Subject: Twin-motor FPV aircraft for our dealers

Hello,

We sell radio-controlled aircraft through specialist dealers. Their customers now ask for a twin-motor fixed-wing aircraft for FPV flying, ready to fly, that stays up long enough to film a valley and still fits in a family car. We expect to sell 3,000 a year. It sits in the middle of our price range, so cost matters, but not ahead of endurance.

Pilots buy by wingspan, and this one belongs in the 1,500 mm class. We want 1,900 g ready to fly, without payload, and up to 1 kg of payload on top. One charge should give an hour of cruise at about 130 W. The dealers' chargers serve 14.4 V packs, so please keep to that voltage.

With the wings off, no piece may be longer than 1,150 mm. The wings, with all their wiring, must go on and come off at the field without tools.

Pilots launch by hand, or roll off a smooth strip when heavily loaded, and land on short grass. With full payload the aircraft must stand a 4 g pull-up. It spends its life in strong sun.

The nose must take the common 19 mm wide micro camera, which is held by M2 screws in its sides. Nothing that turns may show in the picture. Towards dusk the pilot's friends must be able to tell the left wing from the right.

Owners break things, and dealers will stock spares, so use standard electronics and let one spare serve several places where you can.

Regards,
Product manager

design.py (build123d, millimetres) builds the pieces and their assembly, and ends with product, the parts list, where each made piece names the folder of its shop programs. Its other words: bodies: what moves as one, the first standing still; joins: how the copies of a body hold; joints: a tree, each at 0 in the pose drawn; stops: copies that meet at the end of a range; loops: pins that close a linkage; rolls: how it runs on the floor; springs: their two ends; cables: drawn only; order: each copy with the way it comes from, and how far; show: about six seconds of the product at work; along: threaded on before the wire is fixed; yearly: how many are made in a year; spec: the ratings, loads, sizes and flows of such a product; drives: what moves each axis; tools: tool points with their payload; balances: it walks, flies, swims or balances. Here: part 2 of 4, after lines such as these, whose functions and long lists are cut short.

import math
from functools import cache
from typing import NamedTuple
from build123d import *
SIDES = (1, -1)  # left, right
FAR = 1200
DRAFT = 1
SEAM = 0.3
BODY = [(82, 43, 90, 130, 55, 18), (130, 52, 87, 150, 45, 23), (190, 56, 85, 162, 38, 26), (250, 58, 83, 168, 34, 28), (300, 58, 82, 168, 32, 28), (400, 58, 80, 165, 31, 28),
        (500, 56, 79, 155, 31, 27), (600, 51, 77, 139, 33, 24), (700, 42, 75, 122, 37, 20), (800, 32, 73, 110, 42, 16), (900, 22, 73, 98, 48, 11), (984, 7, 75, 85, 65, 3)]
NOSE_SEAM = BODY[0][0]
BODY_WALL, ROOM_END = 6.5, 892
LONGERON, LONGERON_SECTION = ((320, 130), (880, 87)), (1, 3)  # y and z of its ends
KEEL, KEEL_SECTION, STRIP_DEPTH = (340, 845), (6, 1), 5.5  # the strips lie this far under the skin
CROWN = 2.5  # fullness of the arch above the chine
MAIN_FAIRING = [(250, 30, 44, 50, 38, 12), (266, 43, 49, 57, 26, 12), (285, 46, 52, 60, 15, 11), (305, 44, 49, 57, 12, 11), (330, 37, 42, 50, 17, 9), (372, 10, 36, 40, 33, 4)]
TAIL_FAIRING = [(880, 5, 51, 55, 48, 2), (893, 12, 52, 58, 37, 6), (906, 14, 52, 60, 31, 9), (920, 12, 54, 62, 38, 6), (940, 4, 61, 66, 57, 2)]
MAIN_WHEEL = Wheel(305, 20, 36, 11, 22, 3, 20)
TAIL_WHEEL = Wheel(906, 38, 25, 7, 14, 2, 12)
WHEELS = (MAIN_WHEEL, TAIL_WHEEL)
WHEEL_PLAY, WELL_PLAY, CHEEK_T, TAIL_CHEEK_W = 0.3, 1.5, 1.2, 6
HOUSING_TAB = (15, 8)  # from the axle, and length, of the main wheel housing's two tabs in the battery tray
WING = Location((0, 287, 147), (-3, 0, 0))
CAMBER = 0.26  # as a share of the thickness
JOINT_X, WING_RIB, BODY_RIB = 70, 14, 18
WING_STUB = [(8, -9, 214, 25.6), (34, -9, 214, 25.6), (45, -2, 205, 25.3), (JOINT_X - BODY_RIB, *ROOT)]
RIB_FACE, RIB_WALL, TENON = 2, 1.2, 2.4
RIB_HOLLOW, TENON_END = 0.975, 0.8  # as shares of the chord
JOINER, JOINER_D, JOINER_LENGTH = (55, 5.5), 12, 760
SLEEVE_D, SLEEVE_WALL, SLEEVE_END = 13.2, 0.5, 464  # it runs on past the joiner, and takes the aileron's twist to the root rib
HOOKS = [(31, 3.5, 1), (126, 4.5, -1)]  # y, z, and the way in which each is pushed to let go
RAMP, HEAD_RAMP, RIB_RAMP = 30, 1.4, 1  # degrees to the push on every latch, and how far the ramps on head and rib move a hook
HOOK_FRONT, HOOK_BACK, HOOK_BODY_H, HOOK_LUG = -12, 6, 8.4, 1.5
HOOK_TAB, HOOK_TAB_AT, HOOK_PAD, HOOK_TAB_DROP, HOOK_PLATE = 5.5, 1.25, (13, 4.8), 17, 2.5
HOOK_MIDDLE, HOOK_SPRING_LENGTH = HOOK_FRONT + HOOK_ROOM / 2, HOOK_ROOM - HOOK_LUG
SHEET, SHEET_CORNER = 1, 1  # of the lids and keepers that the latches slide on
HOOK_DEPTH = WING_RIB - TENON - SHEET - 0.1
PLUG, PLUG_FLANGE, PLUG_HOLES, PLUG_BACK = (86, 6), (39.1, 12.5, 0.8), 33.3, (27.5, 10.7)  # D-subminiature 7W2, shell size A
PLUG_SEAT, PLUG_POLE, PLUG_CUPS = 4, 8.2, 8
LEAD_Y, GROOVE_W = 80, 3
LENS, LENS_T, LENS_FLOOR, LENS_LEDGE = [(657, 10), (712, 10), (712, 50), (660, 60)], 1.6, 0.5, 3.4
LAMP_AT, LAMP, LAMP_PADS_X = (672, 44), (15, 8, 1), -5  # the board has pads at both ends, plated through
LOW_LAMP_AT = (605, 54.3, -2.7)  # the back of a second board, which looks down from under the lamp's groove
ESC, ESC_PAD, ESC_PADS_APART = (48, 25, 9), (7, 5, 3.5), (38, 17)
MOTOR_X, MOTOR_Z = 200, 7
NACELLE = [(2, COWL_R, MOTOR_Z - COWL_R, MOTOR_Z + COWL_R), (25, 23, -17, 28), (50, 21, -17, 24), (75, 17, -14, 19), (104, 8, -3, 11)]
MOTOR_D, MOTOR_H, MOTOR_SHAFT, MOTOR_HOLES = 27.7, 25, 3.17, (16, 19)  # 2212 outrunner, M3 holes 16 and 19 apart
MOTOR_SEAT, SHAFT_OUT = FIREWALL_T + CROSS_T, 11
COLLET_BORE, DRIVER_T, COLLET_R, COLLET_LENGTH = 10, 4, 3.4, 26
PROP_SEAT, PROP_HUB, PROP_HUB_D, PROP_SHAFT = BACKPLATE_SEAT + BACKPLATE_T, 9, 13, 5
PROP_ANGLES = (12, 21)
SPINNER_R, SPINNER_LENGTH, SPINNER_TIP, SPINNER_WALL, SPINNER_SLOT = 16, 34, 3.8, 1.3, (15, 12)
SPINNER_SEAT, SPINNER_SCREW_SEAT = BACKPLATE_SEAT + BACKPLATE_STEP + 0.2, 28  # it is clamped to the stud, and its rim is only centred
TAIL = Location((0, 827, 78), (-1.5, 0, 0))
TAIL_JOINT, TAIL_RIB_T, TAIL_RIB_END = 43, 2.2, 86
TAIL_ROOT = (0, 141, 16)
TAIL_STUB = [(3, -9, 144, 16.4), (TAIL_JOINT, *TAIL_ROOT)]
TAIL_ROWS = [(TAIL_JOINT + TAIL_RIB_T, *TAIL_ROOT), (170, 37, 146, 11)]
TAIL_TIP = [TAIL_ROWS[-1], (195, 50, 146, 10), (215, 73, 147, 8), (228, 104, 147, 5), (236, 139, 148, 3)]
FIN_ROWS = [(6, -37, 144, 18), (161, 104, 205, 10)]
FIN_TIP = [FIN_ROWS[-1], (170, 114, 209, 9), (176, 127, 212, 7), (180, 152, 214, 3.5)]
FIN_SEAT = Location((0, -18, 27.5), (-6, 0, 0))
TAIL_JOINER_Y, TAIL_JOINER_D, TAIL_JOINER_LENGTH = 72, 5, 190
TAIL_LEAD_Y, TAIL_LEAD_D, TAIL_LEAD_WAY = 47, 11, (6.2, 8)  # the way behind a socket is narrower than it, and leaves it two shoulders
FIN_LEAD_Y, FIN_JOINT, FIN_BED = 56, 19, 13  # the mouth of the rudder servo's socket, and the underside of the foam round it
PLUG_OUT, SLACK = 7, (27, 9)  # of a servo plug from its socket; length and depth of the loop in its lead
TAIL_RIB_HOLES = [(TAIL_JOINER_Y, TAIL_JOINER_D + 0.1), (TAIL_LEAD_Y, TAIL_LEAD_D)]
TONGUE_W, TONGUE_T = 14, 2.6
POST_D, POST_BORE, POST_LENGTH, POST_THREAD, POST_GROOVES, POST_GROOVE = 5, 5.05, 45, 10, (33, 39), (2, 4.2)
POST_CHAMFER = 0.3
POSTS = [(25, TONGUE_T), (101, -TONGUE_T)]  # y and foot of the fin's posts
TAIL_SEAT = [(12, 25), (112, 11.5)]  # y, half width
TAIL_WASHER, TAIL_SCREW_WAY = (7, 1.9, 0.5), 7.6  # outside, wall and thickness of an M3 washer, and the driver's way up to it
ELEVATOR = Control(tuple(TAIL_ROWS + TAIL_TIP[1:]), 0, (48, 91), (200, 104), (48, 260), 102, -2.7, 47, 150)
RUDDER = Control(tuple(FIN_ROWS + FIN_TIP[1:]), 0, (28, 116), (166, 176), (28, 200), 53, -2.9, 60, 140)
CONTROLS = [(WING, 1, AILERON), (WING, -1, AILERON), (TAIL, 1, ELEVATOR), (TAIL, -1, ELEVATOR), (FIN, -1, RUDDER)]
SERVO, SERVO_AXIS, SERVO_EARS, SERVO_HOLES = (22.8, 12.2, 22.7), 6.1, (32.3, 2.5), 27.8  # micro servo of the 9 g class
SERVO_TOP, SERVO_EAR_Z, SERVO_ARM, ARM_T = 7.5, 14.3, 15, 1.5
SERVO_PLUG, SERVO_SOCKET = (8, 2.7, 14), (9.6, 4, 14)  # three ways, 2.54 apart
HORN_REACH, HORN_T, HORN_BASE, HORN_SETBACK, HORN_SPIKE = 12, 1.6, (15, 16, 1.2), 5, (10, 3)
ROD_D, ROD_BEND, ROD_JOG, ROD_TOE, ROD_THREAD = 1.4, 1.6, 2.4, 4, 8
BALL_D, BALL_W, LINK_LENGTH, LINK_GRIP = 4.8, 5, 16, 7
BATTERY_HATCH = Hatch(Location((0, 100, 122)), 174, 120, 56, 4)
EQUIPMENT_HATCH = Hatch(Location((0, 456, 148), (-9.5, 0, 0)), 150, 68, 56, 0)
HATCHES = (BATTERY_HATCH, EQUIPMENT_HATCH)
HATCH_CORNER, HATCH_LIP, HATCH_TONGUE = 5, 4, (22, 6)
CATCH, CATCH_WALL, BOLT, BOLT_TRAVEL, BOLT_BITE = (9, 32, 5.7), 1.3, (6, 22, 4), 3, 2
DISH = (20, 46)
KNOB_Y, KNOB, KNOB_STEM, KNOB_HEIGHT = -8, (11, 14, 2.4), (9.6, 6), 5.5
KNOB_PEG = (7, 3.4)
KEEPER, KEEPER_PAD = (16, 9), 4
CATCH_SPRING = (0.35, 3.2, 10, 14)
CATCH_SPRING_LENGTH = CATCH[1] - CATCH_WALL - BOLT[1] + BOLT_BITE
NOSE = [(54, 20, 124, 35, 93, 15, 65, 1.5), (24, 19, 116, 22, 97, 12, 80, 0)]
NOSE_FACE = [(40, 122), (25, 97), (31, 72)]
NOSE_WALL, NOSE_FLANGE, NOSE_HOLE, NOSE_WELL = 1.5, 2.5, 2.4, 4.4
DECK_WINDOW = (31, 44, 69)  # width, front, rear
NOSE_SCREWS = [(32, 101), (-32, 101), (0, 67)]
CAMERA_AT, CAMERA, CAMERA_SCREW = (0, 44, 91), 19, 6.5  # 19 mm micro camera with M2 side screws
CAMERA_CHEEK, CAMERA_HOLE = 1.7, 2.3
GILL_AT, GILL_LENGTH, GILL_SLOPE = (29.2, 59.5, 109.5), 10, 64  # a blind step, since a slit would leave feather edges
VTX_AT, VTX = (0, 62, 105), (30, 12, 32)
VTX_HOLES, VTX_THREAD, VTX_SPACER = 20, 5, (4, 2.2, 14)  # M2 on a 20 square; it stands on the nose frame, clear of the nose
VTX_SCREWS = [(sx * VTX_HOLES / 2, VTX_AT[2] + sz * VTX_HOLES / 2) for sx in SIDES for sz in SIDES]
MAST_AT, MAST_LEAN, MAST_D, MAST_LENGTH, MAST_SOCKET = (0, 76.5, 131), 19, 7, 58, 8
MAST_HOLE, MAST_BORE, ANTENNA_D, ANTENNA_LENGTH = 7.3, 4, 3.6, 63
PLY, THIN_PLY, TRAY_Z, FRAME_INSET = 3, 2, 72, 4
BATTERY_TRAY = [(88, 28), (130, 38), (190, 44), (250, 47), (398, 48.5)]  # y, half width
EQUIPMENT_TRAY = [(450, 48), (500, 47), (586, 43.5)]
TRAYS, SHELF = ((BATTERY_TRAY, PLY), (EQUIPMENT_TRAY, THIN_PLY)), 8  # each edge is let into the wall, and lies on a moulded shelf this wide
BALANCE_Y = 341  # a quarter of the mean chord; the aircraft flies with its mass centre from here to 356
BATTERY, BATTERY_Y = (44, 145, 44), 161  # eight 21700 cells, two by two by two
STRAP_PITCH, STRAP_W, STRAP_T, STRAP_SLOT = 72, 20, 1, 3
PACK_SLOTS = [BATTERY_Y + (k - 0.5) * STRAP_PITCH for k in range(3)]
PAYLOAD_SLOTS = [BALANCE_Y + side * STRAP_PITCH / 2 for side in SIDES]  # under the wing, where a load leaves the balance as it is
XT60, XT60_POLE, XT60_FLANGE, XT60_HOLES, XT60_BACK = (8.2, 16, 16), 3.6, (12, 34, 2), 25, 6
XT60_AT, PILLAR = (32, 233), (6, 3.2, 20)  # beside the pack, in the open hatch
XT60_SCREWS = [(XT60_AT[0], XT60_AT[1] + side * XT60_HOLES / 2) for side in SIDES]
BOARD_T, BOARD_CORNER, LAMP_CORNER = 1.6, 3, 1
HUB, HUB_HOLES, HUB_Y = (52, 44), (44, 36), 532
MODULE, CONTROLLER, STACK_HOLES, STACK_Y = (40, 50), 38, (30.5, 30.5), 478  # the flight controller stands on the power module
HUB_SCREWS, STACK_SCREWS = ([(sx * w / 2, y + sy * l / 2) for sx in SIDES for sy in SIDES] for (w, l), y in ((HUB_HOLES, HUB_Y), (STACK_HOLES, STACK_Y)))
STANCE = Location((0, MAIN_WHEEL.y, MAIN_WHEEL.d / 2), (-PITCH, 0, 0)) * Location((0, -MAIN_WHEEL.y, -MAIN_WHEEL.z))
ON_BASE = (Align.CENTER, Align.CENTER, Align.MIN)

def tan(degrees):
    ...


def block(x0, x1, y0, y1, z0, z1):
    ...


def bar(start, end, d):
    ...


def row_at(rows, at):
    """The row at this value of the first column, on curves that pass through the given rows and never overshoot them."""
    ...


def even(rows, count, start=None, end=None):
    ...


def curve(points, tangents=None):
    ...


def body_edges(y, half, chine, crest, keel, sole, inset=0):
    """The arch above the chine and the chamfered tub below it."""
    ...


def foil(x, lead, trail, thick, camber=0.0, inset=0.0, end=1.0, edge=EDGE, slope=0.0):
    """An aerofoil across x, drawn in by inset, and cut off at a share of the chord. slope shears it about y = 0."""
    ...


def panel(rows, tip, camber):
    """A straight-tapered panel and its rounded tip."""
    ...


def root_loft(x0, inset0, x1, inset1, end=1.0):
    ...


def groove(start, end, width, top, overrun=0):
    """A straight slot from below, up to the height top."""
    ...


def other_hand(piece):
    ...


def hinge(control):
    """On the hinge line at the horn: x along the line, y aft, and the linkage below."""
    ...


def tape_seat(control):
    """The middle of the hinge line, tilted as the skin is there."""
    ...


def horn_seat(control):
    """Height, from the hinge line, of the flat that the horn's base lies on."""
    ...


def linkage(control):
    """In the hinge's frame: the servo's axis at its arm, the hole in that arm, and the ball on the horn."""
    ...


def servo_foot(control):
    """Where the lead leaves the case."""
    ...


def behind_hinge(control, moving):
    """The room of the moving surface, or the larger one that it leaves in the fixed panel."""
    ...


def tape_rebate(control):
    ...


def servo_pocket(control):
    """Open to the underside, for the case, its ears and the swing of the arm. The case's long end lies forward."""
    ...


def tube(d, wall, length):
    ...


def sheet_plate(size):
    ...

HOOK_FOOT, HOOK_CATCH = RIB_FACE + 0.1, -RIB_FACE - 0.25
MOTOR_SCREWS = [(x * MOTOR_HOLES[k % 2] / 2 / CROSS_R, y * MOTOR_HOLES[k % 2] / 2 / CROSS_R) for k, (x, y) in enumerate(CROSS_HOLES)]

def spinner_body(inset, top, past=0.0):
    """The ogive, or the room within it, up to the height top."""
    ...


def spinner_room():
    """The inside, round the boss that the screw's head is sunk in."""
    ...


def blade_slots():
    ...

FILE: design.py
def make_spinner():
    with BuildPart() as spinner:
        add(spinner_body(0, SPINNER_LENGTH))
        fillet(spinner.edges().group_by(Axis.Z)[-1], 1)
        add(spinner_room(), mode=Mode.SUBTRACT)
        with BuildSketch(Plane.XY.offset(SPINNER_LENGTH)):
            Circle(2.25)
        extrude(amount=SPINNER_SCREW_SEAT - SPINNER_LENGTH, taper=DRAFT, mode=Mode.SUBTRACT)
        Hole(1.1, 2 * SPINNER_LENGTH)
        add(blade_slots(), mode=Mode.SUBTRACT)
    return spinner.part


# ---------------------------------------------------------------- tail

@cache
def tail_panel():
    return panel(TAIL_ROWS, TAIL_TIP, 0)


@cache
def tailplane_skin():
    return tail_panel() - tape_rebate(ELEVATOR)


def plug_pocket(joint, y):
    """Open to the servo's side. The plug is pushed home by hand before the surface is, and the loop of its lead then lies here."""
    with BuildPart() as pocket:
        with BuildSketch(Plane.XY.offset(SERVO_PLUG[1] / 2 + 1.5)):
            with Locations((joint, y)):
                Rectangle(2 * SLACK[0], SERVO_PLUG[0] + 4)
            with Locations((joint + SLACK[0], y - SLACK[1] - 2)):
                RectangleRounded(SLACK[0] - PLUG_OUT, SLACK[1] + 6, 3, align=(Align.MAX, Align.MIN))
        extrude(amount=-30)
    return pocket.part


@cache
def tailplane_hollows():
    with BuildPart() as hollows:
        add(behind_hinge(ELEVATOR, False))
        add(block(TAIL_JOINT, ELEVATOR.span[0], TAIL_RIB_END, FAR, -30, 30))
        add(servo_pocket(ELEVATOR))
        add(groove((TAIL_JOINT, TAIL_LEAD_Y), (ELEVATOR.horn_x - SERVO_TOP - 5, TAIL_LEAD_Y), GROOVE_W, 2))
        add(plug_pocket(TAIL_JOINT, TAIL_LEAD_Y))
    return hollows.part


@cache
def make_left_tailplane():
    with BuildPart() as tailplane:
        add(tailplane_skin())
        add(tailplane_hollows(), mode=Mode.SUBTRACT)
        add(bar((0, TAIL_JOINER_Y, 0), (TAIL_JOINER_LENGTH / 2 + 0.5, TAIL_JOINER_Y, 0), TAIL_JOINER_D), mode=Mode.SUBTRACT)
    return tailplane.part


def make_right_tailplane():
    return other_hand(make_left_tailplane())


def tail_rib_blank():
    """One for both sides: turned over, its tongue lies under the other's, and the front tail screw goes through both."""
    y, rise = POSTS[0][0], TAIL_ROOT[2]
    lean = rise * tan(DRAFT * 0.7)
    with BuildPart() as rib:
        with BuildSketch(Plane.XZ):
            Polygon((TAIL_JOINT, 0), (TAIL_JOINT + lean, -rise), (TAIL_JOINT + TAIL_RIB_T - lean, -rise), (TAIL_JOINT + TAIL_RIB_T, 0), (TAIL_JOINT + TAIL_RIB_T - lean, rise), (TAIL_JOINT + lean, rise), align=None)
        extrude(amount=TAIL_ROOT[1], both=True)
        add(Solid.make_loft([foil(x, *TAIL_ROOT) for x in (TAIL_JOINT - 1, TAIL_JOINT + 4)]), mode=Mode.INTERSECT)
        with BuildSketch(Plane.YZ):
            Polygon((TAIL_RIB_END, 0), (TAIL_RIB_END - 2, -rise), (FAR, -rise), (FAR, rise), (TAIL_RIB_END - 2, rise), align=None)
        extrude(amount=2 * TAIL_JOINT, mode=Mode.SUBTRACT)
        with BuildSketch():
            with Locations((0, y)):
                Circle(TONGUE_W / 2)
                Rectangle(TAIL_JOINT + 1, TONGUE_W, align=(Align.MIN, Align.CENTER))
                Circle(1.6, mode=Mode.SUBTRACT)
        extrude(amount=TONGUE_T)
    return rib.part


def make_tail_rib():
    with BuildPart() as rib:
        add(tail_rib_blank())
        for y, d in TAIL_RIB_HOLES:
            add(bar((TAIL_JOINT - 2, y, 0), (TAIL_JOINT + 4, y, 0), d), mode=Mode.SUBTRACT)
    return rib.part


def below_fin_seat():
    """In the frame of the fin's rows."""
    return block(-50, 50, -100, 300, -50, 0).moved(Location((0, 0, 0), (0, 90, 0)) * FIN_SEAT)


@cache
def fin_panel():
    return panel(FIN_ROWS, FIN_TIP, 0) - below_fin_seat()


@cache
def fin_skin():
    return fin_panel() - tape_rebate(RUDDER)


@cache
def fin_hollows():
    with BuildPart() as hollows:
        add(behind_hinge(RUDDER, False))
        add(servo_pocket(RUDDER))
        add(groove((FIN_JOINT + SLACK[0], FIN_LEAD_Y), (servo_foot(RUDDER).X, FIN_LEAD_Y), GROOVE_W, 2, 8))
        add(plug_pocket(FIN_JOINT, FIN_LEAD_Y))
    return hollows.part


def make_fin():
    with BuildPart() as fin:
        add(fin_skin())
        add(fin_hollows(), mode=Mode.SUBTRACT)
        for y, foot in POSTS:
            add(bar((0, y, 0), (foot + POST_LENGTH + 0.5, y, 0), POST_BORE), mode=Mode.SUBTRACT)
        mirror(about=Plane.YZ, mode=Mode.REPLACE)
    return fin.part


def make_fin_post():
    """Tapped M3 at its foot; the grooves key the glue in the fin."""
    with BuildPart() as post:
        Cylinder(POST_D / 2, POST_LENGTH, align=ON_BASE)
        chamfer(post.edges().filter_by(GeomType.CIRCLE), POST_CHAMFER)
        for z in POST_GROOVES:
            with BuildSketch(Plane.XY.offset(z)):
                Circle(POST_D)
                Circle(POST_GROOVE[1] / 2, mode=Mode.SUBTRACT)
            extrude(amount=POST_GROOVE[0], mode=Mode.SUBTRACT)
        with BuildSketch(Plane.XZ):
            Polygon((0, 0), (1.5, 0), (1.5, POST_THREAD), (1.25, POST_THREAD), (1.25, POST_THREAD + 2), (0, POST_THREAD + 2 + 1.25 / tan(59)), align=None)
        revolve(axis=Axis.Z, mode=Mode.SUBTRACT)
    return post.part


def tray_outline(rows, inset=0):
    with BuildSketch() as outline:
        Polygon(*[(half - inset, y) for y, half in rows], *[(inset - half, y) for y, half in rows[::-1]], align=None)
    return outline.sketch


def tail_seat_outline():
    with BuildSketch() as outline:
        add(tray_outline(TAIL_SEAT))
        with Locations(*[(0, y) for y, _ in POSTS]):
            Circle(1.7, mode=Mode.SUBTRACT)
        with Locations((0, TAIL_LEAD_Y + 2)):
            RectangleRounded(20, 26, 4, mode=Mode.SUBTRACT)
    return outline.sketch


def make_tail_seat():
    with BuildPart() as seat:
        extrude(tail_seat_outline(), amount=PLY)
    return seat.part


# ---------------------------------------------------------------- fuselage

@cache
def hull():
    return Solid.make_loft([Wire(body_edges(*row)) for row in even(BODY, 24)])


@cache
def cabin():
    """The room inside, from the nose frame to the tail."""
    return Solid.make_loft([Wire(body_edges(*row, BODY_WALL)) for row in even(BODY, 20, NOSE_SEAM - 2, ROOM_END)])


@cache
def body_skin():
    """The hull with the left wing stub, the tail stub with its socket's pocket, and the wheel fairings."""
    stub = Solid.make_loft([foil(*row, CAMBER) for row in WING_STUB], ruled=True)
    tenon = root_loft(JOINT_X - BODY_RIB, RIB_WALL + 0.1, JOINT_X - BODY_RIB + TENON, RIB_WALL + 0.15, TENON_END)
    with BuildPart() as skin:
        add(hull())
        add(stub.fuse(tenon).moved(WING))
        add(Solid.make_loft([foil(*row) for row in TAIL_STUB], ruled=True).moved(TAIL))
        for rows in (MAIN_FAIRING, TAIL_FAIRING):
            add(Solid.make_loft([Wire(body_edges(*row)) for row in even(rows, 9)]))
        wide, thick = (size / 2 + 0.05 for size in SERVO_SOCKET[:2])
        add(block(TAIL_JOINT - SERVO_SOCKET[2], TAIL_JOINT + 1, TAIL_LEAD_Y - wide, TAIL_LEAD_Y + wide, -thick, thick).moved(TAIL), mode=Mode.SUBTRACT)
    return skin.part


def hatch_room(hatch, play):
    with BuildPart() as room:
        with BuildSketch(Plane.YZ) as outline:
            Polygon((-play, 0), (hatch.length + play, 0), (hatch.length + play, 80), (-play, 80), align=None)
            fillet(outline.vertices().sort_by_distance((hatch.length, 0, 0))[0], HATCH_CORNER)
        extrude(amount=hatch.width / 2 + play, both=True)
    return room.part.moved(hatch.seat)


def catch_seat(hatch):
    """On the crest at the hatch's rear edge, lying along the skin."""
    y = (hatch.seat * Location((0, hatch.length, 15))).position.Y
    ahead, here = row_at(BODY, y - CATCH[1])[3], row_at(BODY, y)[3]
    edge = hatch.seat * Location((0, hatch.length, (hatch.seat.inverse() * Location((0, y, here))).position.Z - hatch.dish))
    return Location(edge.position, (math.degrees(math.atan2(here - ahead, CATCH[1])), 0, 0))


def dish(hatch):
    """The hollow round a sunk catch and its keeper."""
    with BuildPart() as hollow:
        with BuildSketch():
            with Locations((0, (KEEPER[1] - CATCH[1]) / 2)):
                RectangleRounded(*DISH, 4)
        extrude(amount=hatch.dish + 1, taper=-35)
    return hollow.part.moved(catch_seat(hatch))


def wall_x(y, z):
    """The hull's half width above the chine."""
    _, half, chine, crest, _, _ = row_at(BODY, y)
    return half * (1 - ((z - chine) / (crest - chine)) ** CROWN) ** (1 / CROWN)


def bent_strip(points, plane, thick, wide):
    """Through the points (across, along) in the plane, and thick toward -x there."""
    with BuildPart() as strip:
        with BuildSketch(plane):
            with BuildLine():
                outer, inner = Spline(*points), Spline(*[(u - thick, v) for u, v in points])
                for end in (0, 1):
                    Line(outer @ end, inner @ end)
            make_face()
        extrude(amount=wide / 2, both=True)
    return strip.part


def longeron(thick=LONGERON_SECTION[0], play=0.0):
    """The left one, as it lies in its groove."""
    (y0, z0), (y1, z1) = LONGERON
    length, shares = math.dist(*LONGERON), [k / 8 for k in range(9)]
    points = [(wall_x(y0 + (y1 - y0) * t, z0 + (z1 - z0) * t) - STRIP_DEPTH + play / 2, length * t + play * 6 * (t - 0.5)) for t in shares]
    return bent_strip(points, Plane((0, y0, z0), (1, 0, 0), (0, z0 - z1, y1 - y0)), thick, LONGERON_SECTION[1] + play)


def keel_strip(thick=KEEL_SECTION[1], play=0.0):
    """It lies across the seam of the two halves."""
    points = [(play / 2 - keel - STRIP_DEPTH, y) for y, _, _, _, keel, _ in even(BODY, 9, KEEL[0] - 3 * play, KEEL[1] + 3 * play)]
    return bent_strip(points, Plane((0, 0, 0), (0, 0, -1), (1, 0, 0)), thick, KEEL_SECTION[0] + play)


def frame_outline(play=0.0):
    """The nose frame's edge, in the plane across the fuselage."""
    _, half, chine, crest, keel, sole = BODY[0]
    half, crest, keel = half - FRAME_INSET + play, crest - FRAME_INSET + play, keel + FRAME_INSET - play
    side = [(sole - 4, keel + 1.5), (half - 9, keel + 14), (half - 0.5, chine), (half - 2, chine + 14), (half - 10, crest - 9), (14, crest - 1.5)]
    with BuildSketch() as outline:
        Polygon(*side, *[(-x, z) for x, z in side[::-1]], align=None)
    return outline.sketch


def axle_boss(wheel, play=0.0):
    """Behind the plate beside a wheel; z points away from the wheel, x up."""
    with BuildPart() as boss:
        with BuildSketch(Plane.XY.offset(CHEEK_T)):
            Circle(wheel.axle / 2 + 1.2 + play / 2)
        extrude(amount=(wheel.axle_length - wheel.width) / 2 - WHEEL_PLAY - CHEEK_T + 1.2, taper=DRAFT)
    return boss.part


def tail_cheek_outline(play=0.0):
    with BuildSketch() as outline:
        with Locations((TAIL_WHEEL.d / 4 + 1, 0)):
            SlotCenterToCenter(TAIL_WHEEL.d / 2 + 2, TAIL_CHEEK_W + play)
    return outline.sketch


HOUSING_R, HOUSING_H = MAIN_WHEEL.d / 2 + WELL_PLAY + CHEEK_T, TRAY_Z - PLY - MAIN_WHEEL.z


def housing_outline(play=0.0):
    """From under the main axle up to the battery tray."""
    side = [(-4.5 - play, 5), (3 - play, HOUSING_R + play), (HOUSING_H, HOUSING_R + play)]
    with BuildSketch() as outline:
        Polygon(*side[::-1], *[(x, -y) for x, y in side], align=None)
    return outline.sketch


def wheel_place(wheel, side=1, x=0.0):
    return Plane((side * x, wheel.y, wheel.z), (0, 0, 1), (side, 0, 0)).location


@cache
def body_hollows():
    """What the inner mould half forms: every room, slot and seat is open to the fuselage's middle plane."""
    reach = JOINT_X + 5
    with BuildPart() as hollows:
        add(cabin())
        for hatch in HATCHES:  # the bridge that the hatch's tongue lies under, and the pad under the keeper
            add(block(-60, 60, -12, 2, SEAM / 3, 60).moved(hatch.seat), mode=Mode.SUBTRACT)
            add(block(-DISH[0] / 2 - 4, DISH[0] / 2 + 4, -2, KEEPER[1] + 7, -CATCH[2] - KEEPER_PAD, 9).moved(catch_seat(hatch)), mode=Mode.SUBTRACT)
        for rows, thick in TRAYS:
            extrude(Plane.XY.offset(TRAY_Z - thick) * (tray_outline(rows) - tray_outline(rows, SHELF)), amount=30, dir=(0, 0, -1), mode=Mode.SUBTRACT)
            extrude(Plane.XY.offset(TRAY_Z) * tray_outline(rows), amount=thick, dir=(0, 0, -1))
        wide, thick = (size / 2 + 0.05 for size in SERVO_SOCKET[:2])
        foot = FIN_JOINT - SERVO_SOCKET[2]
        with Locations(TAIL):  # the fin's bed, and the pillar round the rudder servo's socket
            add(block(-30, 30, -2, FAR, FIN_BED, 60), mode=Mode.SUBTRACT)
            add(block(-thick - 4, thick + 4, FIN_LEAD_Y - wide - 4, FAR, foot - 4, 60), mode=Mode.SUBTRACT)
        for hatch in HATCHES:
            add(hatch_room(hatch, SEAM))
            add(block(-hatch.mouth / 2, hatch.mouth / 2, -SEAM, hatch.length - HATCH_CORNER, -14, 1).moved(hatch.seat))
            add(block(-HATCH_TONGUE[0] / 2 - 1, HATCH_TONGUE[0] / 2 + 1, -HATCH_TONGUE[1] - 2, 1, -14, SEAM / 3).moved(hatch.seat))
            add(block(-KEEPER[0] / 2 - 0.1, KEEPER[0] / 2 + 0.1, -1, KEEPER[1] + SEAM + 0.1, -CATCH_WALL, 5).moved(catch_seat(hatch)))
            add(block(-BOLT[0] / 2 - 0.5, BOLT[0] / 2 + 0.5, -1, BOLT_BITE + 1, -CATCH[2] - SEAM, 0).moved(catch_seat(hatch)))
        add(dish(BATTERY_HATCH))
        extrude(Plane.XZ.offset(-NOSE_SEAM - PLY) * frame_outline(0.1), amount=PLY + 1, dir=(0, -1, 0))
        add([longeron(BODY_WALL, 0.1), keel_strip(BODY_WALL, 0.1)])
        with Locations(WING):
            add(bar((-1, *JOINER), (reach, *JOINER), SLEEVE_D + 0.1))
            add(block(-1, reach, PLUG[0] - 14, PLUG[0] + 14, PLUG[1] - 5.5, PLUG[1] + 5.5))
        with Locations(TAIL):
            add(block(-1, reach, POSTS[0][0] - TONGUE_W / 2 - 0.2, POSTS[0][0] + TONGUE_W / 2 + 0.2, -TONGUE_T - 0.1, TONGUE_T + 0.1))
            add(bar((-1, TAIL_JOINER_Y, 0), (reach, TAIL_JOINER_Y, 0), TAIL_JOINER_D + 0.1))
            way, high = TAIL_LEAD_WAY
            add(block(-1, TAIL_JOINT - SERVO_SOCKET[2], TAIL_LEAD_Y - way / 2, TAIL_LEAD_Y + way / 2, -TONGUE_T, high - TONGUE_T))
            add(block(-thick, thick, FIN_LEAD_Y - wide, FIN_LEAD_Y + wide, foot, 30))
            add(block(-thick, thick, FIN_LEAD_Y - way / 2, FIN_LEAD_Y + way / 2, 0, foot))
            for y, _ in POSTS:
                add(bar((0, y, -TONGUE_T - 1), (0, y, 40), POST_D + 0.2))
                add(bar((0, y, -60), (0, y, -TONGUE_T - 1), TAIL_SCREW_WAY))
        extrude(TAIL * Location((0, 0, -TONGUE_T - PLY)) * tray_outline(TAIL_SEAT), amount=PLY, dir=Plane(TAIL).z_dir)
        add(fin_socket())
        for wheel, outline in zip(WHEELS, (housing_outline(0.05), tail_cheek_outline(0.1))):
            gap = wheel.width / 2 + WHEEL_PLAY
            add(bar((-gap, wheel.y, wheel.z), (gap, wheel.y, wheel.z), wheel.d + 2 * WELL_PLAY))
            extrude(wheel_place(wheel, 1, -1) * outline, amount=1 + gap + CHEEK_T, dir=(1, 0, 0))
            add(axle_boss(wheel, 0.1).moved(wheel_place(wheel, 1, gap)))
    return hollows.part


def fin_socket():
    """The shallow recess that the fin's root stands in."""
    root = min(fin_panel().faces(), key=lambda face: face.center().X)
    return Solid.extrude(root, (15, 0, 0)).moved(TAIL * Location((0, 0, 0), (0, -90, 0)))


@cache
def make_left_fuselage_half():
    with BuildPart() as half:
        add(body_skin())
        add(block(0, FAR, 0, FAR, -50, 300), mode=Mode.INTERSECT)
        add(body_hollows(), mode=Mode.SUBTRACT)
    return half.part


def make_right_fuselage_half():
    return other_hand(make_left_fuselage_half())


def hatch_skin(hatch):
    """The piece of the hull, with the lip that drops into the opening, the tongue in front and the pocket for the catch."""
    with BuildPart() as skin:
        add(hull())
        add(hatch_room(hatch, 0), mode=Mode.INTERSECT)
        with Locations(hatch.seat):
            for y0, y1 in ((0.2, 8), (hatch.length - HATCH_CORNER - 9, hatch.length - HATCH_CORNER - SEAM)):
                half = hatch.mouth / 2 - 0.1 if y0 < 1 or hatch is EQUIPMENT_HATCH else 46
                add(block(-half, half, y0, y1, -HATCH_LIP, 0))
            add(block(-HATCH_TONGUE[0] / 2, HATCH_TONGUE[0] / 2, -HATCH_TONGUE[1], 1, -HATCH_LIP, 0))
        add(block(-CATCH[0] / 2 - 0.1, CATCH[0] / 2 + 0.1, -CATCH[1] - 0.1, 2, -CATCH[2] - SHEET, 5).moved(catch_seat(hatch)), mode=Mode.SUBTRACT)
        if hatch is BATTERY_HATCH:
            add(dish(hatch), mode=Mode.SUBTRACT)
            y = hatch.seat.position.Y  # flat for a second camera or antenna
            low, high = row_at(BODY, y)[3], row_at(BODY, y + 24)[3]
            add(block(-14, 14, -3, 25, -1.8, 6).moved(Location((0, y, low), (math.degrees(math.atan2(high - low, 24)), 0, 0))), mode=Mode.SUBTRACT)
        else:  # sunk air scoop
            with BuildSketch(Plane(hatch.seat) * Location((0, 54, 8), (-9, 0, 0))):
                Polygon((-6, -46), (6, -46), (15, -8), (15, 0), (-15, 0), (-15, -8), align=None)
            extrude(amount=15, dir=Plane(hatch.seat).z_dir, mode=Mode.SUBTRACT)
    return skin.part


def hatch_hollows(hatch):
    """The room under the skin, round the boss that the catch lies in, and the air scoop's outlet."""
    half, front = (60, 8) if hatch is BATTERY_HATCH else (hatch.mouth / 2 - 4, 60)
    wide = CATCH[0] / 2 + 4 + 2 * hatch.dish
    boss = block(-wide, wide, -CATCH[1] - 4 - hatch.dish, 0, -CATCH[2] - SHEET - 4, 9).moved(catch_seat(hatch))
    room = cabin() & (block(-half, half, front, hatch.length - HATCH_CORNER - 9, -1, 60).moved(hatch.seat) - boss)
    return [room] if hatch is BATTERY_HATCH else [room, block(-12, 12, 49, 53.9, -1, 12).moved(hatch.seat)]


def hatch_piece(hatch):
    with BuildPart() as lid:
        add(hatch_skin(hatch))
        add(hatch_hollows(hatch), mode=Mode.SUBTRACT)
    return lid.part


def make_battery_hatch():
    return hatch_piece(BATTERY_HATCH)


def make_equipment_hatch():
    return hatch_piece(EQUIPMENT_HATCH)


def make_catch_case():
    """Its top lies in the skin at z = 0, and its open end at the hatch's edge at y = 0."""
    width, length, height = CATCH
    with BuildPart() as case:
        with BuildSketch(Plane.XY.offset(-height)):
            Rectangle(width, length, align=(Align.CENTER, Align.MAX))
        extrude(amount=height, taper=DRAFT)
        with BuildSketch(Plane.XY.offset(-height)):
            with Locations((0, 1)):
                Rectangle(width - 2 * CATCH_WALL + 0.1, length - CATCH_WALL + 1, align=(Align.CENTER, Align.MAX))
        extrude(amount=height - CATCH_WALL, taper=DRAFT, mode=Mode.SUBTRACT)
        with BuildSketch():
            with Locations((0, KNOB_Y - BOLT_TRAVEL / 2)):
                SlotOverall(KNOB_PEG[0] + BOLT_TRAVEL, KNOB_PEG[1] + 0.3, rotation=90)
        extrude(amount=-CATCH_WALL, mode=Mode.SUBTRACT)
    return case.part


BOLT_TOP = -CATCH_WALL - 0.2

def make_catch_bolt():
    """The bevel under its tip rides over the keeper as the hatch is pushed shut."""
    (width, length, height), nose = BOLT, 0.5
    heel = BOLT_BITE - (height - nose) * tan(RAMP)
    with BuildPart() as bolt:
        with BuildSketch(Plane.YZ):
            Polygon((BOLT_BITE - length, BOLT_TOP), (BOLT_BITE - length, BOLT_TOP - height), (heel, BOLT_TOP - height), (BOLT_BITE, BOLT_TOP - nose), (BOLT_BITE, BOLT_TOP), align=None)
        extrude(amount=width / 2, both=True)
        with BuildSketch(Plane.XY.offset(BOLT_TOP - height)):  # it is cored
            with Locations((0, (heel + BOLT_BITE - length) / 2)):
                SlotOverall(length - 6, width - 3.2, rotation=90)
        extrude(amount=height - 1.4, taper=DRAFT, mode=Mode.SUBTRACT)
        with BuildSketch(Plane.XY.offset(BOLT_TOP)):
            with Locations((0, KNOB_Y)):
                SlotOverall(*KNOB_PEG, rotation=90)
        extrude(amount=KNOB_HEIGHT, taper=DRAFT * 0.7)
        chamfer(bolt.edges().group_by(Axis.Z)[-1], 0.4)
    return bolt.part


def make_catch_knob():
    width, length, thick = KNOB
    with BuildPart() as knob:
        with BuildSketch(Plane.XY.offset(KNOB_HEIGHT)):
            RectangleRounded(width, length, 3.5)
        extrude(amount=thick)
        fillet(knob.edges().group_by(Axis.Z)[-1], 1)
        with BuildSketch(Plane.XY.offset(KNOB_HEIGHT)):
            SlotOverall(*KNOB_STEM, rotation=90)
        extrude(amount=0.2 - KNOB_HEIGHT, taper=DRAFT)
        with BuildSketch():
            SlotOverall(KNOB_PEG[0] + 0.1, KNOB_PEG[1] + 0.1, rotation=90)
        extrude(amount=KNOB_HEIGHT - 0.5, taper=DRAFT * 0.7, mode=Mode.SUBTRACT)
    return knob.part


def make_catch_floor():
    return sheet_plate(CATCH)


def make_catch_keeper():
    return sheet_plate(KEEPER)


def make_catch_spring():
    return tube(CATCH_SPRING[1], CATCH_SPRING[0], CATCH_SPRING_LENGTH)


FRAME_HOLES = NOSE_SCREWS + VTX_SCREWS
FRAME_WINDOWS = [(0, 83, 48, 13), (0, VTX_AT[2], 44, 10), (10, 67, 10, 5)]  # x, z, width, height: for air and leads
TRAY_WINDOWS = [(0, 113, 26, 38), (0, 161, 26, 38), (29, 161, 9, 40), (0, 205, 26, 30), (22, XT60_AT[1], 12, 18), (0, 261, 26, 26), (27, BALANCE_Y + 2, 20, 34), (0, 368, 26, 42)]
EQUIPMENT_WINDOWS = [(0, STACK_Y, 20, 38), (0, HUB_Y, 32, 42), (33, HUB_Y + 10, 9, 60)]


def windows(rows):
    """Each with its twin across the middle."""
    with BuildSketch() as outline:
        for x, y, width, length in rows:
            with Locations(*{(x, y), (-x, y)}):
                RectangleRounded(width, length, min(width, length) / 4)
    return outline.sketch


def nose_frame_outline():
    with BuildSketch() as outline:
        add(frame_outline())
        add(windows(FRAME_WINDOWS), mode=Mode.SUBTRACT)
    return outline.sketch


def make_nose_frame():
    with BuildPart() as frame:
        extrude(nose_frame_outline(), amount=PLY)
        with Locations(*[(x, z, PLY) for x, z in FRAME_HOLES]):
            Hole(NOSE_HOLE / 2)
    return frame.part


def battery_tray_outline():
    with BuildSketch() as outline:
        add(tray_outline(BATTERY_TRAY))
        add(windows(TRAY_WINDOWS), mode=Mode.SUBTRACT)
        with Locations(*[(side * ((BATTERY[0] + STRAP_SLOT) / 2 - 0.15), y) for side in SIDES for y in PACK_SLOTS + PAYLOAD_SLOTS]):
            RectangleRounded(STRAP_SLOT, STRAP_W + 2, 1, mode=Mode.SUBTRACT)
        with Locations(*XT60_SCREWS):
            Circle(1.7, mode=Mode.SUBTRACT)
        with Locations((0, MAIN_WHEEL.y)):
            with GridLocations(0, 2 * HOUSING_TAB[0], 1, 2):
                Rectangle(MAIN_WHEEL.width + 2 * (WHEEL_PLAY + CHEEK_T) + 0.2, HOUSING_TAB[1] + 0.2, mode=Mode.SUBTRACT)
    return outline.sketch


def make_battery_tray():
    with BuildPart() as tray:
        extrude(battery_tray_outline(), amount=PLY)
    return tray.part


def equipment_tray_outline():
    with BuildSketch() as outline:
        add(tray_outline(EQUIPMENT_TRAY))
        add(windows(EQUIPMENT_WINDOWS), mode=Mode.SUBTRACT)
        with Locations(*HUB_SCREWS, *STACK_SCREWS):
            Circle(1.7, mode=Mode.SUBTRACT)
    return outline.sketch


def make_equipment_tray():
    with BuildPart() as tray:
        extrude(equipment_tray_outline(), amount=THIN_PLY)
    return tray.part


# ---------------------------------------------------------------- wheels

def axle_seat(wheel):
    with BuildPart() as seat:
        Cylinder(wheel.axle / 2 + 0.06, (wheel.axle_length - wheel.width) / 2 - WHEEL_PLAY + 0.1, align=ON_BASE)
    return seat.part


def make_wheel_housing():
    """Two of these, rim to rim, shut the main wheel in and lead its load up to the battery tray. A payload strap passes between the tabs."""
    gap, inside, (tab_at, tab) = MAIN_WHEEL.width / 2 + WHEEL_PLAY, HOUSING_R - CHEEK_T, HOUSING_TAB
    with BuildPart() as housing:
        with BuildSketch():
            add(housing_outline())
            with Locations((HOUSING_H, 0)):
                with GridLocations(0, 2 * tab_at, 1, 2):
                    Rectangle(2 * PLY, tab)
                Rectangle(2 * (STRAP_T + 0.5), 2 * tab_at - tab, mode=Mode.SUBTRACT)
            with Locations(((inside + HOUSING_H) / 2, 0)):
                RectangleRounded(16, 22, 5, mode=Mode.SUBTRACT)
        extrude(amount=CHEEK_T)
        with BuildSketch():  # front wall, rear wall and roof
            with Locations((3, 0)):
                Rectangle(HOUSING_H - 3, 2 * HOUSING_R, align=(Align.MIN, Align.CENTER))
                Rectangle(inside - 3, 2 * inside - 0.2, align=(Align.MIN, Align.CENTER), mode=Mode.SUBTRACT)
            with Locations((HOUSING_R + 0.1, 0)):
                Rectangle(HOUSING_H, 2 * inside - 0.2, align=(Align.MIN, Align.CENTER), mode=Mode.SUBTRACT)
        extrude(amount=-gap, taper=DRAFT * 0.7)
        add(axle_boss(MAIN_WHEEL))
        add(axle_seat(MAIN_WHEEL), mode=Mode.SUBTRACT)
    return housing.part


def make_tail_cheek():
    with BuildPart() as cheek:
        extrude(tail_cheek_outline(), amount=CHEEK_T)
        add(axle_boss(TAIL_WHEEL))
        add(axle_seat(TAIL_WHEEL), mode=Mode.SUBTRACT)
    return cheek.part


def hub(wheel):
    rim, half, bore, lean = wheel.hub / 2, wheel.width / 2, wheel.axle / 2 + 0.1, wheel.width / 2 * tan(DRAFT)
    upper = [(bore, 0), (rim, 0), (rim - lean, half - 0.8), (rim - 1.3, half - 0.8), (rim - 1.3 - lean, 0.9), (bore + 1.3 + lean, 0.9), (bore + 1.3, half), (bore, half)]
    with BuildPart() as part:
        with BuildSketch(Plane.XZ):
            Polygon(*upper, align=None)
            mirror(about=Plane.XZ)
        revolve(axis=Axis.Z)
    return part.part


def tyre(wheel):
    half, depth = wheel.width / 2 - 0.8, (wheel.d - wheel.hub) / 2
    with BuildPart() as part:
        with BuildSketch(Plane.XZ) as section:
            with Locations((wheel.hub / 2, 0)):
                Rectangle(depth, 2 * half, align=(Align.MIN, Align.CENTER))
            fillet(section.vertices().group_by(Axis.X)[-1], half * 0.9)
        revolve(axis=Axis.Z)
    return part.part


def make_main_hub():
    return hub(MAIN_WHEEL)


def make_tail_hub():
    return hub(TAIL_WHEEL)


def make_main_tyre():
    return tyre(MAIN_WHEEL)


def make_tail_tyre():
    return tyre(TAIL_WHEEL)


# ---------------------------------------------------------------- camera nose

MAST = Location(MAST_AT, (-MAST_LEAN, 0, 0))


def nose_body(inset):
    """Six facets that run out of the fuselage's section, closed by a sloping brow and chin."""
    arch, tub = body_edges(*BODY[0], inset)
    sections = [Wire([arch.trim(0, 0.35), arch.trim(0.35, 0.65), arch.trim(0.65, 1), tub.trim(0, 0.37), tub.trim(0.37, 0.63), tub.trim(0.63, 1)])]
    for y, deck, top, half, chine, sole, keel, bulge in NOSE:
        side = [Vector(half - inset * 1.3, y, chine), Vector(deck - inset * 0.7, y, top - inset), Vector(sole - inset * 0.6, y, keel + inset * 1.1)]
        corners = [side[0], side[1], *(Vector(-p.X, y, p.Z) for p in (side[1], side[0], side[2])), side[2]]
        middle = Vector(0, y, chine)
        sections.append(Wire([curve([a, (m := (a + b) / 2) + (m - middle).normalized() * bulge * (k != 1), b]) for k, (a, b) in enumerate(zip(corners, corners[1:] + corners[:1]))]))
    brow, lip, chin = [(y + inset * 1.15, z) for y, z in NOSE_FACE]
    with BuildPart() as body:
        add(Solid.make_loft(sections))
        with BuildSketch(Plane.YZ):
            Polygon(brow, (0, brow[1] + 10), (0, chin[1] - 10), chin, lip, align=None)
        extrude(amount=50, both=True, mode=Mode.SUBTRACT)
    return body.part


def gills(grow):
    """The step in each flank, or the wall behind it."""
    x, y, z = GILL_AT
    with BuildPart() as steps:
        with BuildSketch(Plane.XZ.offset(-y - grow)):
            with Locations(Location((x, z), -GILL_SLOPE) * Location((0, -grow))):
                Rectangle(GILL_LENGTH + 2 * grow, 4, align=(Align.CENTER, Align.MIN))
        extrude(amount=12, taper=-DRAFT)
        mirror(about=Plane.YZ)
    return steps.part


@cache
def nose_room():
    """The inside, round the gills, the screw bosses and the two cheeks that carry the camera. All of them run straight forward into the shell."""
    lean, rear = tan(DRAFT * 0.7), CAMERA_AT[1] + 7
    with BuildPart() as ribs:
        for x, z in NOSE_SCREWS:
            out = Plane((x, NOSE_SEAM + 1, z), (x, 0, (z - CAMERA_AT[2]) * (x == 0)), (0, -1, 0))
            add(Solid.make_cone(NOSE_WELL / 2 + 1.3, NOSE_WELL / 2 + 1.3 + 40 * lean, 40, out))
            with BuildSketch(out):
                Rectangle(14, 1.2, align=(Align.MIN, Align.CENTER))
            extrude(amount=30, taper=-DRAFT * 0.7)
        with BuildSketch(Plane.XY.offset(60)):
            inner, ahead, behind = CAMERA / 2 + 0.15, 24 * lean, (rear - CAMERA_AT[1]) * lean
            Polygon((inner + behind, rear), (inner - ahead, CAMERA_AT[1] - 24), (inner + CAMERA_CHEEK + ahead, CAMERA_AT[1] - 24), (inner + CAMERA_CHEEK - behind, rear), align=None)
            mirror(about=Plane.YZ)
        extrude(amount=52)
        add(gills(NOSE_WALL))
    return nose_body(NOSE_WALL) - ribs.part


def deck_window():
    width, front, rear = DECK_WINDOW
    with BuildPart() as window:
        with BuildSketch(Plane.XY.offset(116)):
            with Locations((0, (front + rear) / 2)):
                RectangleRounded(width, rear - front, 2)
        extrude(amount=20)
    return window.part


@cache
def nose_blank():
    _, cy, cz = CAMERA_AT
    with BuildPart() as nose:
        add(nose_body(0))
        with BuildSketch(Plane.XZ.offset(-NOSE_SEAM)):  # pad for the mast
            with Locations((0, MAST_AT[2] - 3)):
                RectangleRounded(MAST_D + 7, 7, 2)
        extrude(amount=NOSE_SEAM - DECK_WINDOW[2] - 1, taper=DRAFT)
        add([nose_room(), deck_window()], mode=Mode.SUBTRACT)
        with BuildSketch(Plane.XZ.offset(-cy)):
            with Locations((0, cz - 0.5)):
                RectangleRounded(CAMERA - 1.5, CAMERA + 1, 1)
            with Locations((0, 111)):  # cooling slits in the brow
                with GridLocations(0, 4, 1, 2):
                    SlotOverall(16, 1.6)
        extrude(amount=30, mode=Mode.SUBTRACT)
        add(gills(0), mode=Mode.SUBTRACT)
        for x, z in NOSE_SCREWS:
            add(Solid.make_cone(NOSE_WELL / 2, NOSE_WELL / 2 + 60 * tan(DRAFT * 0.7), 60, Plane((x, NOSE_SEAM - NOSE_FLANGE, z), z_dir=(0, -1, 0))), mode=Mode.SUBTRACT)
            add(bar((x, NOSE_SEAM - NOSE_FLANGE, z), (x, NOSE_SEAM + 1, z), NOSE_HOLE), mode=Mode.SUBTRACT)
    return nose.part


def make_camera_nose():
    _, cy, cz = CAMERA_AT
    with BuildPart() as nose:
        add(nose_blank())
        for rise in SIDES:
            z = cz + rise * CAMERA_SCREW
            add(bar((-40, cy, z), (40, cy, z), CAMERA_HOLE), mode=Mode.SUBTRACT)
            for side in SIDES:
                add(bar((side * CAMERA * 0.8, cy, z), (side * 45, cy, z), NOSE_WELL), mode=Mode.SUBTRACT)
        add(bar((0, 0, -MAST_SOCKET), (0, 0, 10), MAST_HOLE).moved(MAST), mode=Mode.SUBTRACT)
    return nose.part


def make_antenna_mast():
    with BuildPart() as mast:
        with Locations((0, 0, -MAST_SOCKET)):
            Cylinder(MAST_D / 2, MAST_SOCKET, align=ON_BASE)
        Cone(MAST_D / 2, MAST_D / 2 - 0.5, MAST_LENGTH, align=ON_BASE)
        fillet(mast.edges().group_by(Axis.Z)[-1], 2)
        with Locations((0, 0, -MAST_SOCKET)):
            Cylinder(MAST_BORE / 2, ANTENNA_LENGTH, align=ON_BASE, mode=Mode.SUBTRACT)
    return mast.part


# ---------------------------------------------------------------- circuit boards

def make_hub_board():
    with BuildPart() as board:
        with BuildSketch():
            RectangleRounded(*HUB, BOARD_CORNER)
            with GridLocations(*HUB_HOLES, 2, 2):
                Circle(1.6, mode=Mode.SUBTRACT)
        extrude(amount=BOARD_T)
    return board.part


def make_lamp_board():
    with BuildPart() as board:
        with BuildSketch():
            RectangleRounded(*LAMP[:2], LAMP_CORNER)
        extrude(amount=LAMP[2])
    return board.part


# ---------------------------------------------------------------- bought parts

def make_motor_stator():
    with BuildPart() as stator:
        with BuildSketch():
            Circle(MOTOR_D / 2 - 1)
            with PolarLocations(MOTOR_D / 2 - 1, 4):
                Circle(5.9, mode=Mode.SUBTRACT)
            with Locations(*MOTOR_SCREWS):
                Circle(1.5, mode=Mode.SUBTRACT)
        extrude(amount=4)
        Cylinder(4.4, MOTOR_H - 3, align=ON_BASE)  # tube with two shielded ball bearings
        with Locations((0, 0, MOTOR_H / 2 + 1)):
            Cylinder(11, 12)
            Cylinder(10, 16)
            with PolarLocations(9.2, 12):
                Box(5, 1, 17, mode=Mode.SUBTRACT)
        Hole(MOTOR_SHAFT / 2 + 0.03, 2 * MOTOR_H)
    return stator.part


def make_motor_rotor():
    shaft, rim, roof = MOTOR_SHAFT / 2, MOTOR_D / 2, MOTOR_H - 2.8
    with BuildPart() as rotor:
        with BuildSketch(Plane.XZ):
            Polygon((0, -1.5), (2.8, -1.5), (2.8, -0.1), (shaft, -0.1), (shaft, roof), (11.3, roof), (11.3, 4.5), (rim, 4.5), (rim, roof), (10.5, MOTOR_H), (shaft, MOTOR_H), (shaft, MOTOR_H + SHAFT_OUT), (0, MOTOR_H + SHAFT_OUT), align=None)
        revolve(axis=Axis.Z)
        with Locations((0, 0, MOTOR_H)):
            with PolarLocations(7.8, 5):
                Hole(2.3, 3)
    return rotor.part


def make_collet():
    """From the drive washer's back: a slit cone, which the nut draws shut on the motor's shaft, and an M5 stud that is tapped M2 for the spinner."""
    bore, stud = MOTOR_SHAFT / 2, PROP_SHAFT / 2
    with BuildPart() as collet:
        with BuildSketch(Plane.XZ):
            Polygon((bore, -0.5), (COLLET_R, -0.5), (COLLET_R, 0), (stud, DRIVER_T), (stud, COLLET_LENGTH), (1, COLLET_LENGTH), (1, COLLET_LENGTH - 10), (0, COLLET_LENGTH - 10), (0, COLLET_BORE), (bore, COLLET_BORE), align=None)
        revolve(axis=Axis.Z)
        Box(0.5, 8, 12, mode=Mode.SUBTRACT)
    return collet.part


def make_drive_washer():
    with BuildPart() as washer:
        with BuildSketch(Plane.XZ):
            Polygon((COLLET_R, 0), (5.5, 0), (7.5, 2), (7.5, DRIVER_T), (PROP_SHAFT / 2, DRIVER_T), align=None)
        revolve(axis=Axis.Z)
    return washer.part


def make_servo_case():
    """z along the output, from the middle of its arm; the long end lies toward -x."""
    length, width, height = SERVO
    with BuildPart() as case:
        with BuildSketch(Plane.XY.offset(-SERVO_TOP)):
            with Locations((SERVO_AXIS - length / 2, 0)):
                RectangleRounded(length, width, 0.6)
        extrude(amount=-height)
        with BuildSketch(Plane.XY.offset(-SERVO_EAR_Z)):
            with Locations((SERVO_AXIS - length / 2, 0)):
                RectangleRounded(SERVO_EARS[0], width, 1)
                with GridLocations(SERVO_HOLES, 0, 2, 1):
                    Circle(1, mode=Mode.SUBTRACT)
        extrude(amount=SERVO_EARS[1])
        with BuildSketch(Plane.XY.offset(-SERVO_TOP)):
            Circle(width / 2 - 0.3)
            with Locations((-6.5, 0)):
                Circle(2.8)
        extrude(amount=4)
        with Locations((0, 0, 4 - SERVO_TOP)):
            Hole(2.45, 3)
    return case.part


def make_servo_output():
    with BuildPart() as output:
        with Locations((0, 0, 1.1 - SERVO_TOP)):
            Cylinder(2.4, 4, align=ON_BASE)
        with Locations((0, 0, 4.2 - SERVO_TOP)):
            Cylinder(3.4, SERVO_TOP - 4.2 + ARM_T / 2, align=ON_BASE)
        with BuildSketch():
            Polygon((0, -2.8), (SERVO_ARM, -2), (SERVO_ARM, 2), (0, 2.8), align=None)
            with Locations((SERVO_ARM, 0)):
                Circle(2)
            with Locations(*[(SERVO_ARM - 3 * k, 0) for k in range(3)]):
                Circle(ROD_D / 2 + 0.04, mode=Mode.SUBTRACT)
        extrude(amount=ARM_T / 2, both=True)
        Cylinder(1.8, ARM_T / 2 + 1, align=ON_BASE)  # the arm's screw
    return output.part


def make_servo_socket():
    """z from its mouth toward the plug."""
    depth = SERVO_PLUG[2] - PLUG_OUT + 0.5
    with BuildPart() as socket:
        with Locations((0, 0, -SERVO_SOCKET[2])):
            Box(*SERVO_SOCKET, align=ON_BASE)
        with Locations((0, 0, -depth)):
            Box(SERVO_PLUG[0] + 0.2, SERVO_PLUG[1] + 0.2, depth, align=ON_BASE, mode=Mode.SUBTRACT)
            with GridLocations(2.54, 0, 3, 1):
                Box(0.64, 0.64, 6, align=ON_BASE)
    return socket.part


def make_servo_plug():
    with BuildPart() as plug:
        with Locations((0, 0, PLUG_OUT - SERVO_PLUG[2])):
            Box(*SERVO_PLUG, align=ON_BASE)
            with GridLocations(2.54, 0, 3, 1):
                Box(0.6, 0.6, 7, align=ON_BASE, mode=Mode.SUBTRACT)  # sprung contacts
    return plug.part


def make_ball_link():
    with BuildPart() as link:
        Cylinder(3.6, 2.8)
        add(bar((-LINK_LENGTH, 0, 0), (-3, 0, 0), 3.4))
        Sphere(BALL_D / 2 + 0.03, mode=Mode.SUBTRACT)
        add(bar((-LINK_LENGTH, 0, 0), (LINK_GRIP + 2 - LINK_LENGTH, 0, 0), 1.6), mode=Mode.SUBTRACT)
    return link.part


def make_link_ball():
    with BuildPart() as ball:
        Sphere(BALL_D / 2)
        Cylinder(1.7, BALL_W)
        Hole(1.03, BALL_W)
    return ball.part


def connector(pins):
    """D-subminiature 7W2: z from the back of the flange toward the mate, y along the flange."""
    length, width, thick = PLUG_FLANGE
    gap = 2 * (PLUG_SEAT - thick)
    contacts = [((0, side * PLUG_POLE), 3.6) for side in SIDES] + [((1.4, y), 1) for y in (-1.4, 1.4)] + [((-1.4, y), 1) for y in (-2.8, 0, 2.8)]

    def shell(grow):
        with BuildSketch() as outline:
            Polygon((-3.95 - grow, -12.9 - grow), (3.95 + grow, -11.5 - grow), (3.95 + grow, 11.5 + grow), (-3.95 - grow, 12.9 + grow), align=None)
            fillet(outline.vertices(), 2.4 + grow)
        return Plane.XY.offset(thick) * outline.sketch

    with BuildPart() as part:
        with BuildSketch():
            RectangleRounded(width, length, 1)
            with GridLocations(0, PLUG_HOLES, 1, 2):
                Circle(1.5, mode=Mode.SUBTRACT)
        extrude(amount=thick)
        with BuildSketch():
            RectangleRounded(PLUG_BACK[1], PLUG_BACK[0], 2.5)
        extrude(amount=-4)
        extrude(shell(0.6) - shell(0.15) if pins else shell(0), amount=gap - 0.3)
        for at, d in contacts:
            add(bar((*at, -4), (*at, -PLUG_CUPS), d + 0.3))
            add(bar((*at, thick), (*at, thick + gap - 0.8 + (not pins)), d + 0.04 * (not pins)), mode=Mode.ADD if pins else Mode.SUBTRACT)
    return part.part


def make_root_plug():
    return connector(True)


def make_root_socket():
    return connector(False)


def rounded_block(size, radius, about=Axis.Z):
    with BuildPart() as part:
        Box(*size, align=ON_BASE)
        fillet(part.edges().filter_by(about), radius)
    return part.part


def make_speed_controller():
    return rounded_block(ESC, 2, Axis.X)


def make_battery():
    return rounded_block(BATTERY, 10.5, Axis.Y)


def strap(height):
    """Through two slots of the tray, and shut over a load of this height."""
    with BuildPart() as band:
        for grow, mode in ((STRAP_T, Mode.ADD), (0, Mode.SUBTRACT)):
            with BuildSketch(Plane.XZ) as loop:
                with Locations((0, (height - PLY) / 2)):
                    Rectangle(BATTERY[0] + 2 * grow, height + PLY + 2 * grow)
                fillet(loop.vertices().group_by(Axis.Y)[-1], (10.5 if height else 0.4) + grow)
                fillet(loop.vertices().group_by(Axis.Y)[0], 0.4 + grow)
            extrude(amount=STRAP_W / 2, both=True, mode=mode)
    return band.part


def make_xt60_socket():
    """Its flange lies on z = 0."""
    width, length, height = XT60
    with BuildPart() as socket:
        with Locations((0, 0, -XT60_BACK)):
            Box(*XT60, align=ON_BASE)
        with BuildSketch():
            RectangleRounded(*XT60_FLANGE[:2], 3)
            with GridLocations(0, XT60_HOLES, 1, 2):
                Circle(1.6, mode=Mode.SUBTRACT)
        extrude(amount=XT60_FLANGE[2])
        with Locations((0, 0, height / 2 - XT60_BACK)):
            Box(width - 2, length - 2, height / 2, align=ON_BASE, mode=Mode.SUBTRACT)
            with GridLocations(0, 2 * XT60_POLE, 1, 2):
                Cylinder(1.75, 7, align=ON_BASE)
    return socket.part


def make_xt60_plug():
    width, length, height = XT60
    with BuildPart() as plug:
        Box(width, length, height / 2, align=ON_BASE)
        with Locations((0, 0, -7.8)):
            Box(width - 2.2, length - 2.2, 7.8, align=ON_BASE)
            with GridLocations(0, 2 * XT60_POLE, 1, 2):
                Cylinder(1.75, 7.5, align=ON_BASE, mode=Mode.SUBTRACT)
    return plug.part


def make_power_module():
    """The shunt lies in front, between the solder pads, and the two regulators' coils in the middle."""
    with BuildPart() as module:
        with BuildSketch():
            RectangleRounded(*MODULE, BOARD_CORNER)
            with GridLocations(*STACK_HOLES, 2, 2):
                Circle(1.6, mode=Mode.SUBTRACT)
        extrude(amount=BOARD_T)
        with Locations((0, 0, BOARD_T)):
            with GridLocations(14, 0, 2, 1):
                Box(10, 10, 4, align=ON_BASE)
            with Locations((0, -13)):
                Box(10, 5, 1, align=ON_BASE)
    return module.part


def make_video_transmitter():
    with BuildPart() as transmitter:
        Box(*VTX)
        fillet(transmitter.edges().filter_by(Axis.Y), 1.5)
        with Locations(Plane.XZ.offset(-VTX[1] / 2).rotated((180, 0, 0))):
            with GridLocations(VTX_HOLES, VTX_HOLES, 2, 2):
                Hole(1, VTX_THREAD)
    return transmitter.part


def make_flight_controller():
    with BuildPart() as board:
        with BuildSketch():
            RectangleRounded(CONTROLLER, CONTROLLER, BOARD_CORNER)
            with GridLocations(*STACK_HOLES, 2, 2):
                Circle(1.6, mode=Mode.SUBTRACT)
        extrude(amount=BOARD_T)
        with Locations((0, 0, BOARD_T)):
            Box(10, 10, 1.5, align=ON_BASE)
            with Locations((0, -15.5), (0, 15.5)):
                Box(22, 6, 5, align=ON_BASE)
            with Locations((-15.5, 0), (15.5, 0)):
                Box(6, 9, 3.2, align=ON_BASE)
    return board.part


def make_camera():
    """It looks along -y."""
    with BuildPart() as camera:
        Box(CAMERA, CAMERA - 3, CAMERA)
        add(bar((0, 0, 0), (0, -15, 0), 14))
        for side in SIDES:
            for rise in SIDES:
                add(bar((side * CAMERA / 2, 0, rise * CAMERA_SCREW), (side * (CAMERA / 2 - 4), 0, rise * CAMERA_SCREW), 2), mode=Mode.SUBTRACT)
    return camera.part


def make_antenna():
    with BuildPart() as antenna:
        Cylinder(ANTENNA_D / 2, ANTENNA_LENGTH, align=ON_BASE)
    return antenna.part


def strip(length, section):
    with BuildPart() as part:
        Box(length, *section, align=ON_BASE)
    return part.part


def spacer(size):
    outside, bore, length = size
    return tube(outside, (outside - bore) / 2, length)


def screw(d, length, head, height, pointed=False):
    """A pan head with a cross recess; the origin is under the head, and the shank points to -z."""
    tip = (0.2, -length), (d / 2, d * 0.8 - length)
    with BuildPart() as part:
        with BuildSketch(Plane.XZ):
            Polygon((0, -length), *(tip if pointed else ((d * 0.38, -length), (d / 2, d * 0.12 - length))), (d / 2, 0), (head / 2, 0), (head / 2, height * 0.5), (head * 0.31, height), (0, height), align=None)
        revolve(axis=Axis.Z)
        with BuildSketch(Plane.XY.offset(height)):
            Rectangle(head * 0.5, d * 0.22)
            Rectangle(d * 0.22, head * 0.5)
        extrude(amount=-height * 0.55, mode=Mode.SUBTRACT)
    return part.part


def nut(d, flats, height, collar=0):
    with BuildPart() as part:
        with BuildSketch():
            RegularPolygon(flats / 2, 6, major_radius=False)
        extrude(amount=height)
        if collar:  # round the nylon insert
            with Locations((0, 0, height)):
                Cone(d * 0.75, d * 0.64, collar, align=ON_BASE)
        Cylinder(d / 2, height + collar, align=ON_BASE, mode=Mode.SUBTRACT)
    return part.part


def dowel(d, length):
    with BuildPart() as pin:
        Cylinder(d / 2, length, align=ON_BASE)
        chamfer(pin.edges().filter_by(GeomType.CIRCLE), d / 10)
    return pin.part


# ---------------------------------------------------------------- places

def frame(origin, x_dir=(1, 0, 0), z_dir=(0, 0, 1)):
    return Plane(origin, x_dir, z_dir).location


def facing(origin, z_dir):
    return Plane(origin, z_dir=z_dir).location


def handed(side, place):
    """The same place on the left (1) or the right (-1), for a piece that is symmetric about its own XZ plane."""
    plane = Plane(place)
    return frame(*[(side * v.X, v.Y, v.Z) for v in (plane.origin, plane.x_dir, plane.z_dir)])


def both(base, *places):
    return [base * handed(side, place) for side in SIDES for place in places]


def stand(piece, places):
    return [STANCE * place * piece for place in places]


def linkage_places(control):
    axis, hole, ball = linkage(control)
    out, aft = (1, 0, 0), (0, ball.Y - hole.Y, ball.Z - hole.Z)
    local = {"hinge": facing((0, 0, 0), out), "case": frame(axis, (0, 1, 0), out), "arm": frame(axis, (0, 0, -1), out), "rod": frame(hole, aft, out), "link": frame(ball, aft, out),
             "horn": frame((0, 0, horn_seat(control)), (0, 1, 0)), "screw": facing(ball + Vector(BALL_W / 2, 0, 0), out), "nut": facing((-HORN_T / 2, 0, ball.Z), (-1, 0, 0))}
    return {"tape": tape_seat(control), **{name: hinge(control) * place for name, place in local.items()}}


LINKAGES = [{name: base * handed(side, place) for name, place in linkage_places(control).items()} for base, side, control in CONTROLS]
NACELLES = [WING * frame((side * MOTOR_X, NACELLE[0][0], MOTOR_Z), (0, 0, 1), (0, -1, 0)) for side in SIDES]
ROTORS = [nacelle * Rot(0, 0, -angle) for nacelle, angle in zip(NACELLES, PROP_ANGLES)]
HOOK_PLACES = [WING * Pos(side * JOINT_X, y, z) * Rot(0, 0, 90 - 90 * way) for side in SIDES for y, z, way in HOOKS]
HOOK_SPRINGS = both(WING, *[facing((JOINT_X + (HOOK_FOOT + HOOK_PLATE + HOOK_DEPTH) / 2, y + way * (HOOK_FRONT + HOOK_LUG), z), (0, way, 0)) for y, z, way in HOOKS])
HOOK_LIDS = both(WING, *[frame((JOINT_X + HOOK_DEPTH, y + way * HOOK_MIDDLE, z), (0, 1, 0), (1, 0, 0)) for y, z, way in HOOKS])
SOCKETS = both(WING, frame((JOINT_X + PLUG_SEAT, *PLUG), (0, 0, 1), (-1, 0, 0)))
PLUGS = both(WING, frame((JOINT_X - PLUG_SEAT, *PLUG), (0, 0, 1), (1, 0, 0)))
LAMPS = both(WING, Pos(*LAMP_AT, LENS_FLOOR), Pos(*LOW_LAMP_AT) * Rot(180, 0, 0))
CATCHES = [catch_seat(hatch) for hatch in HATCHES]
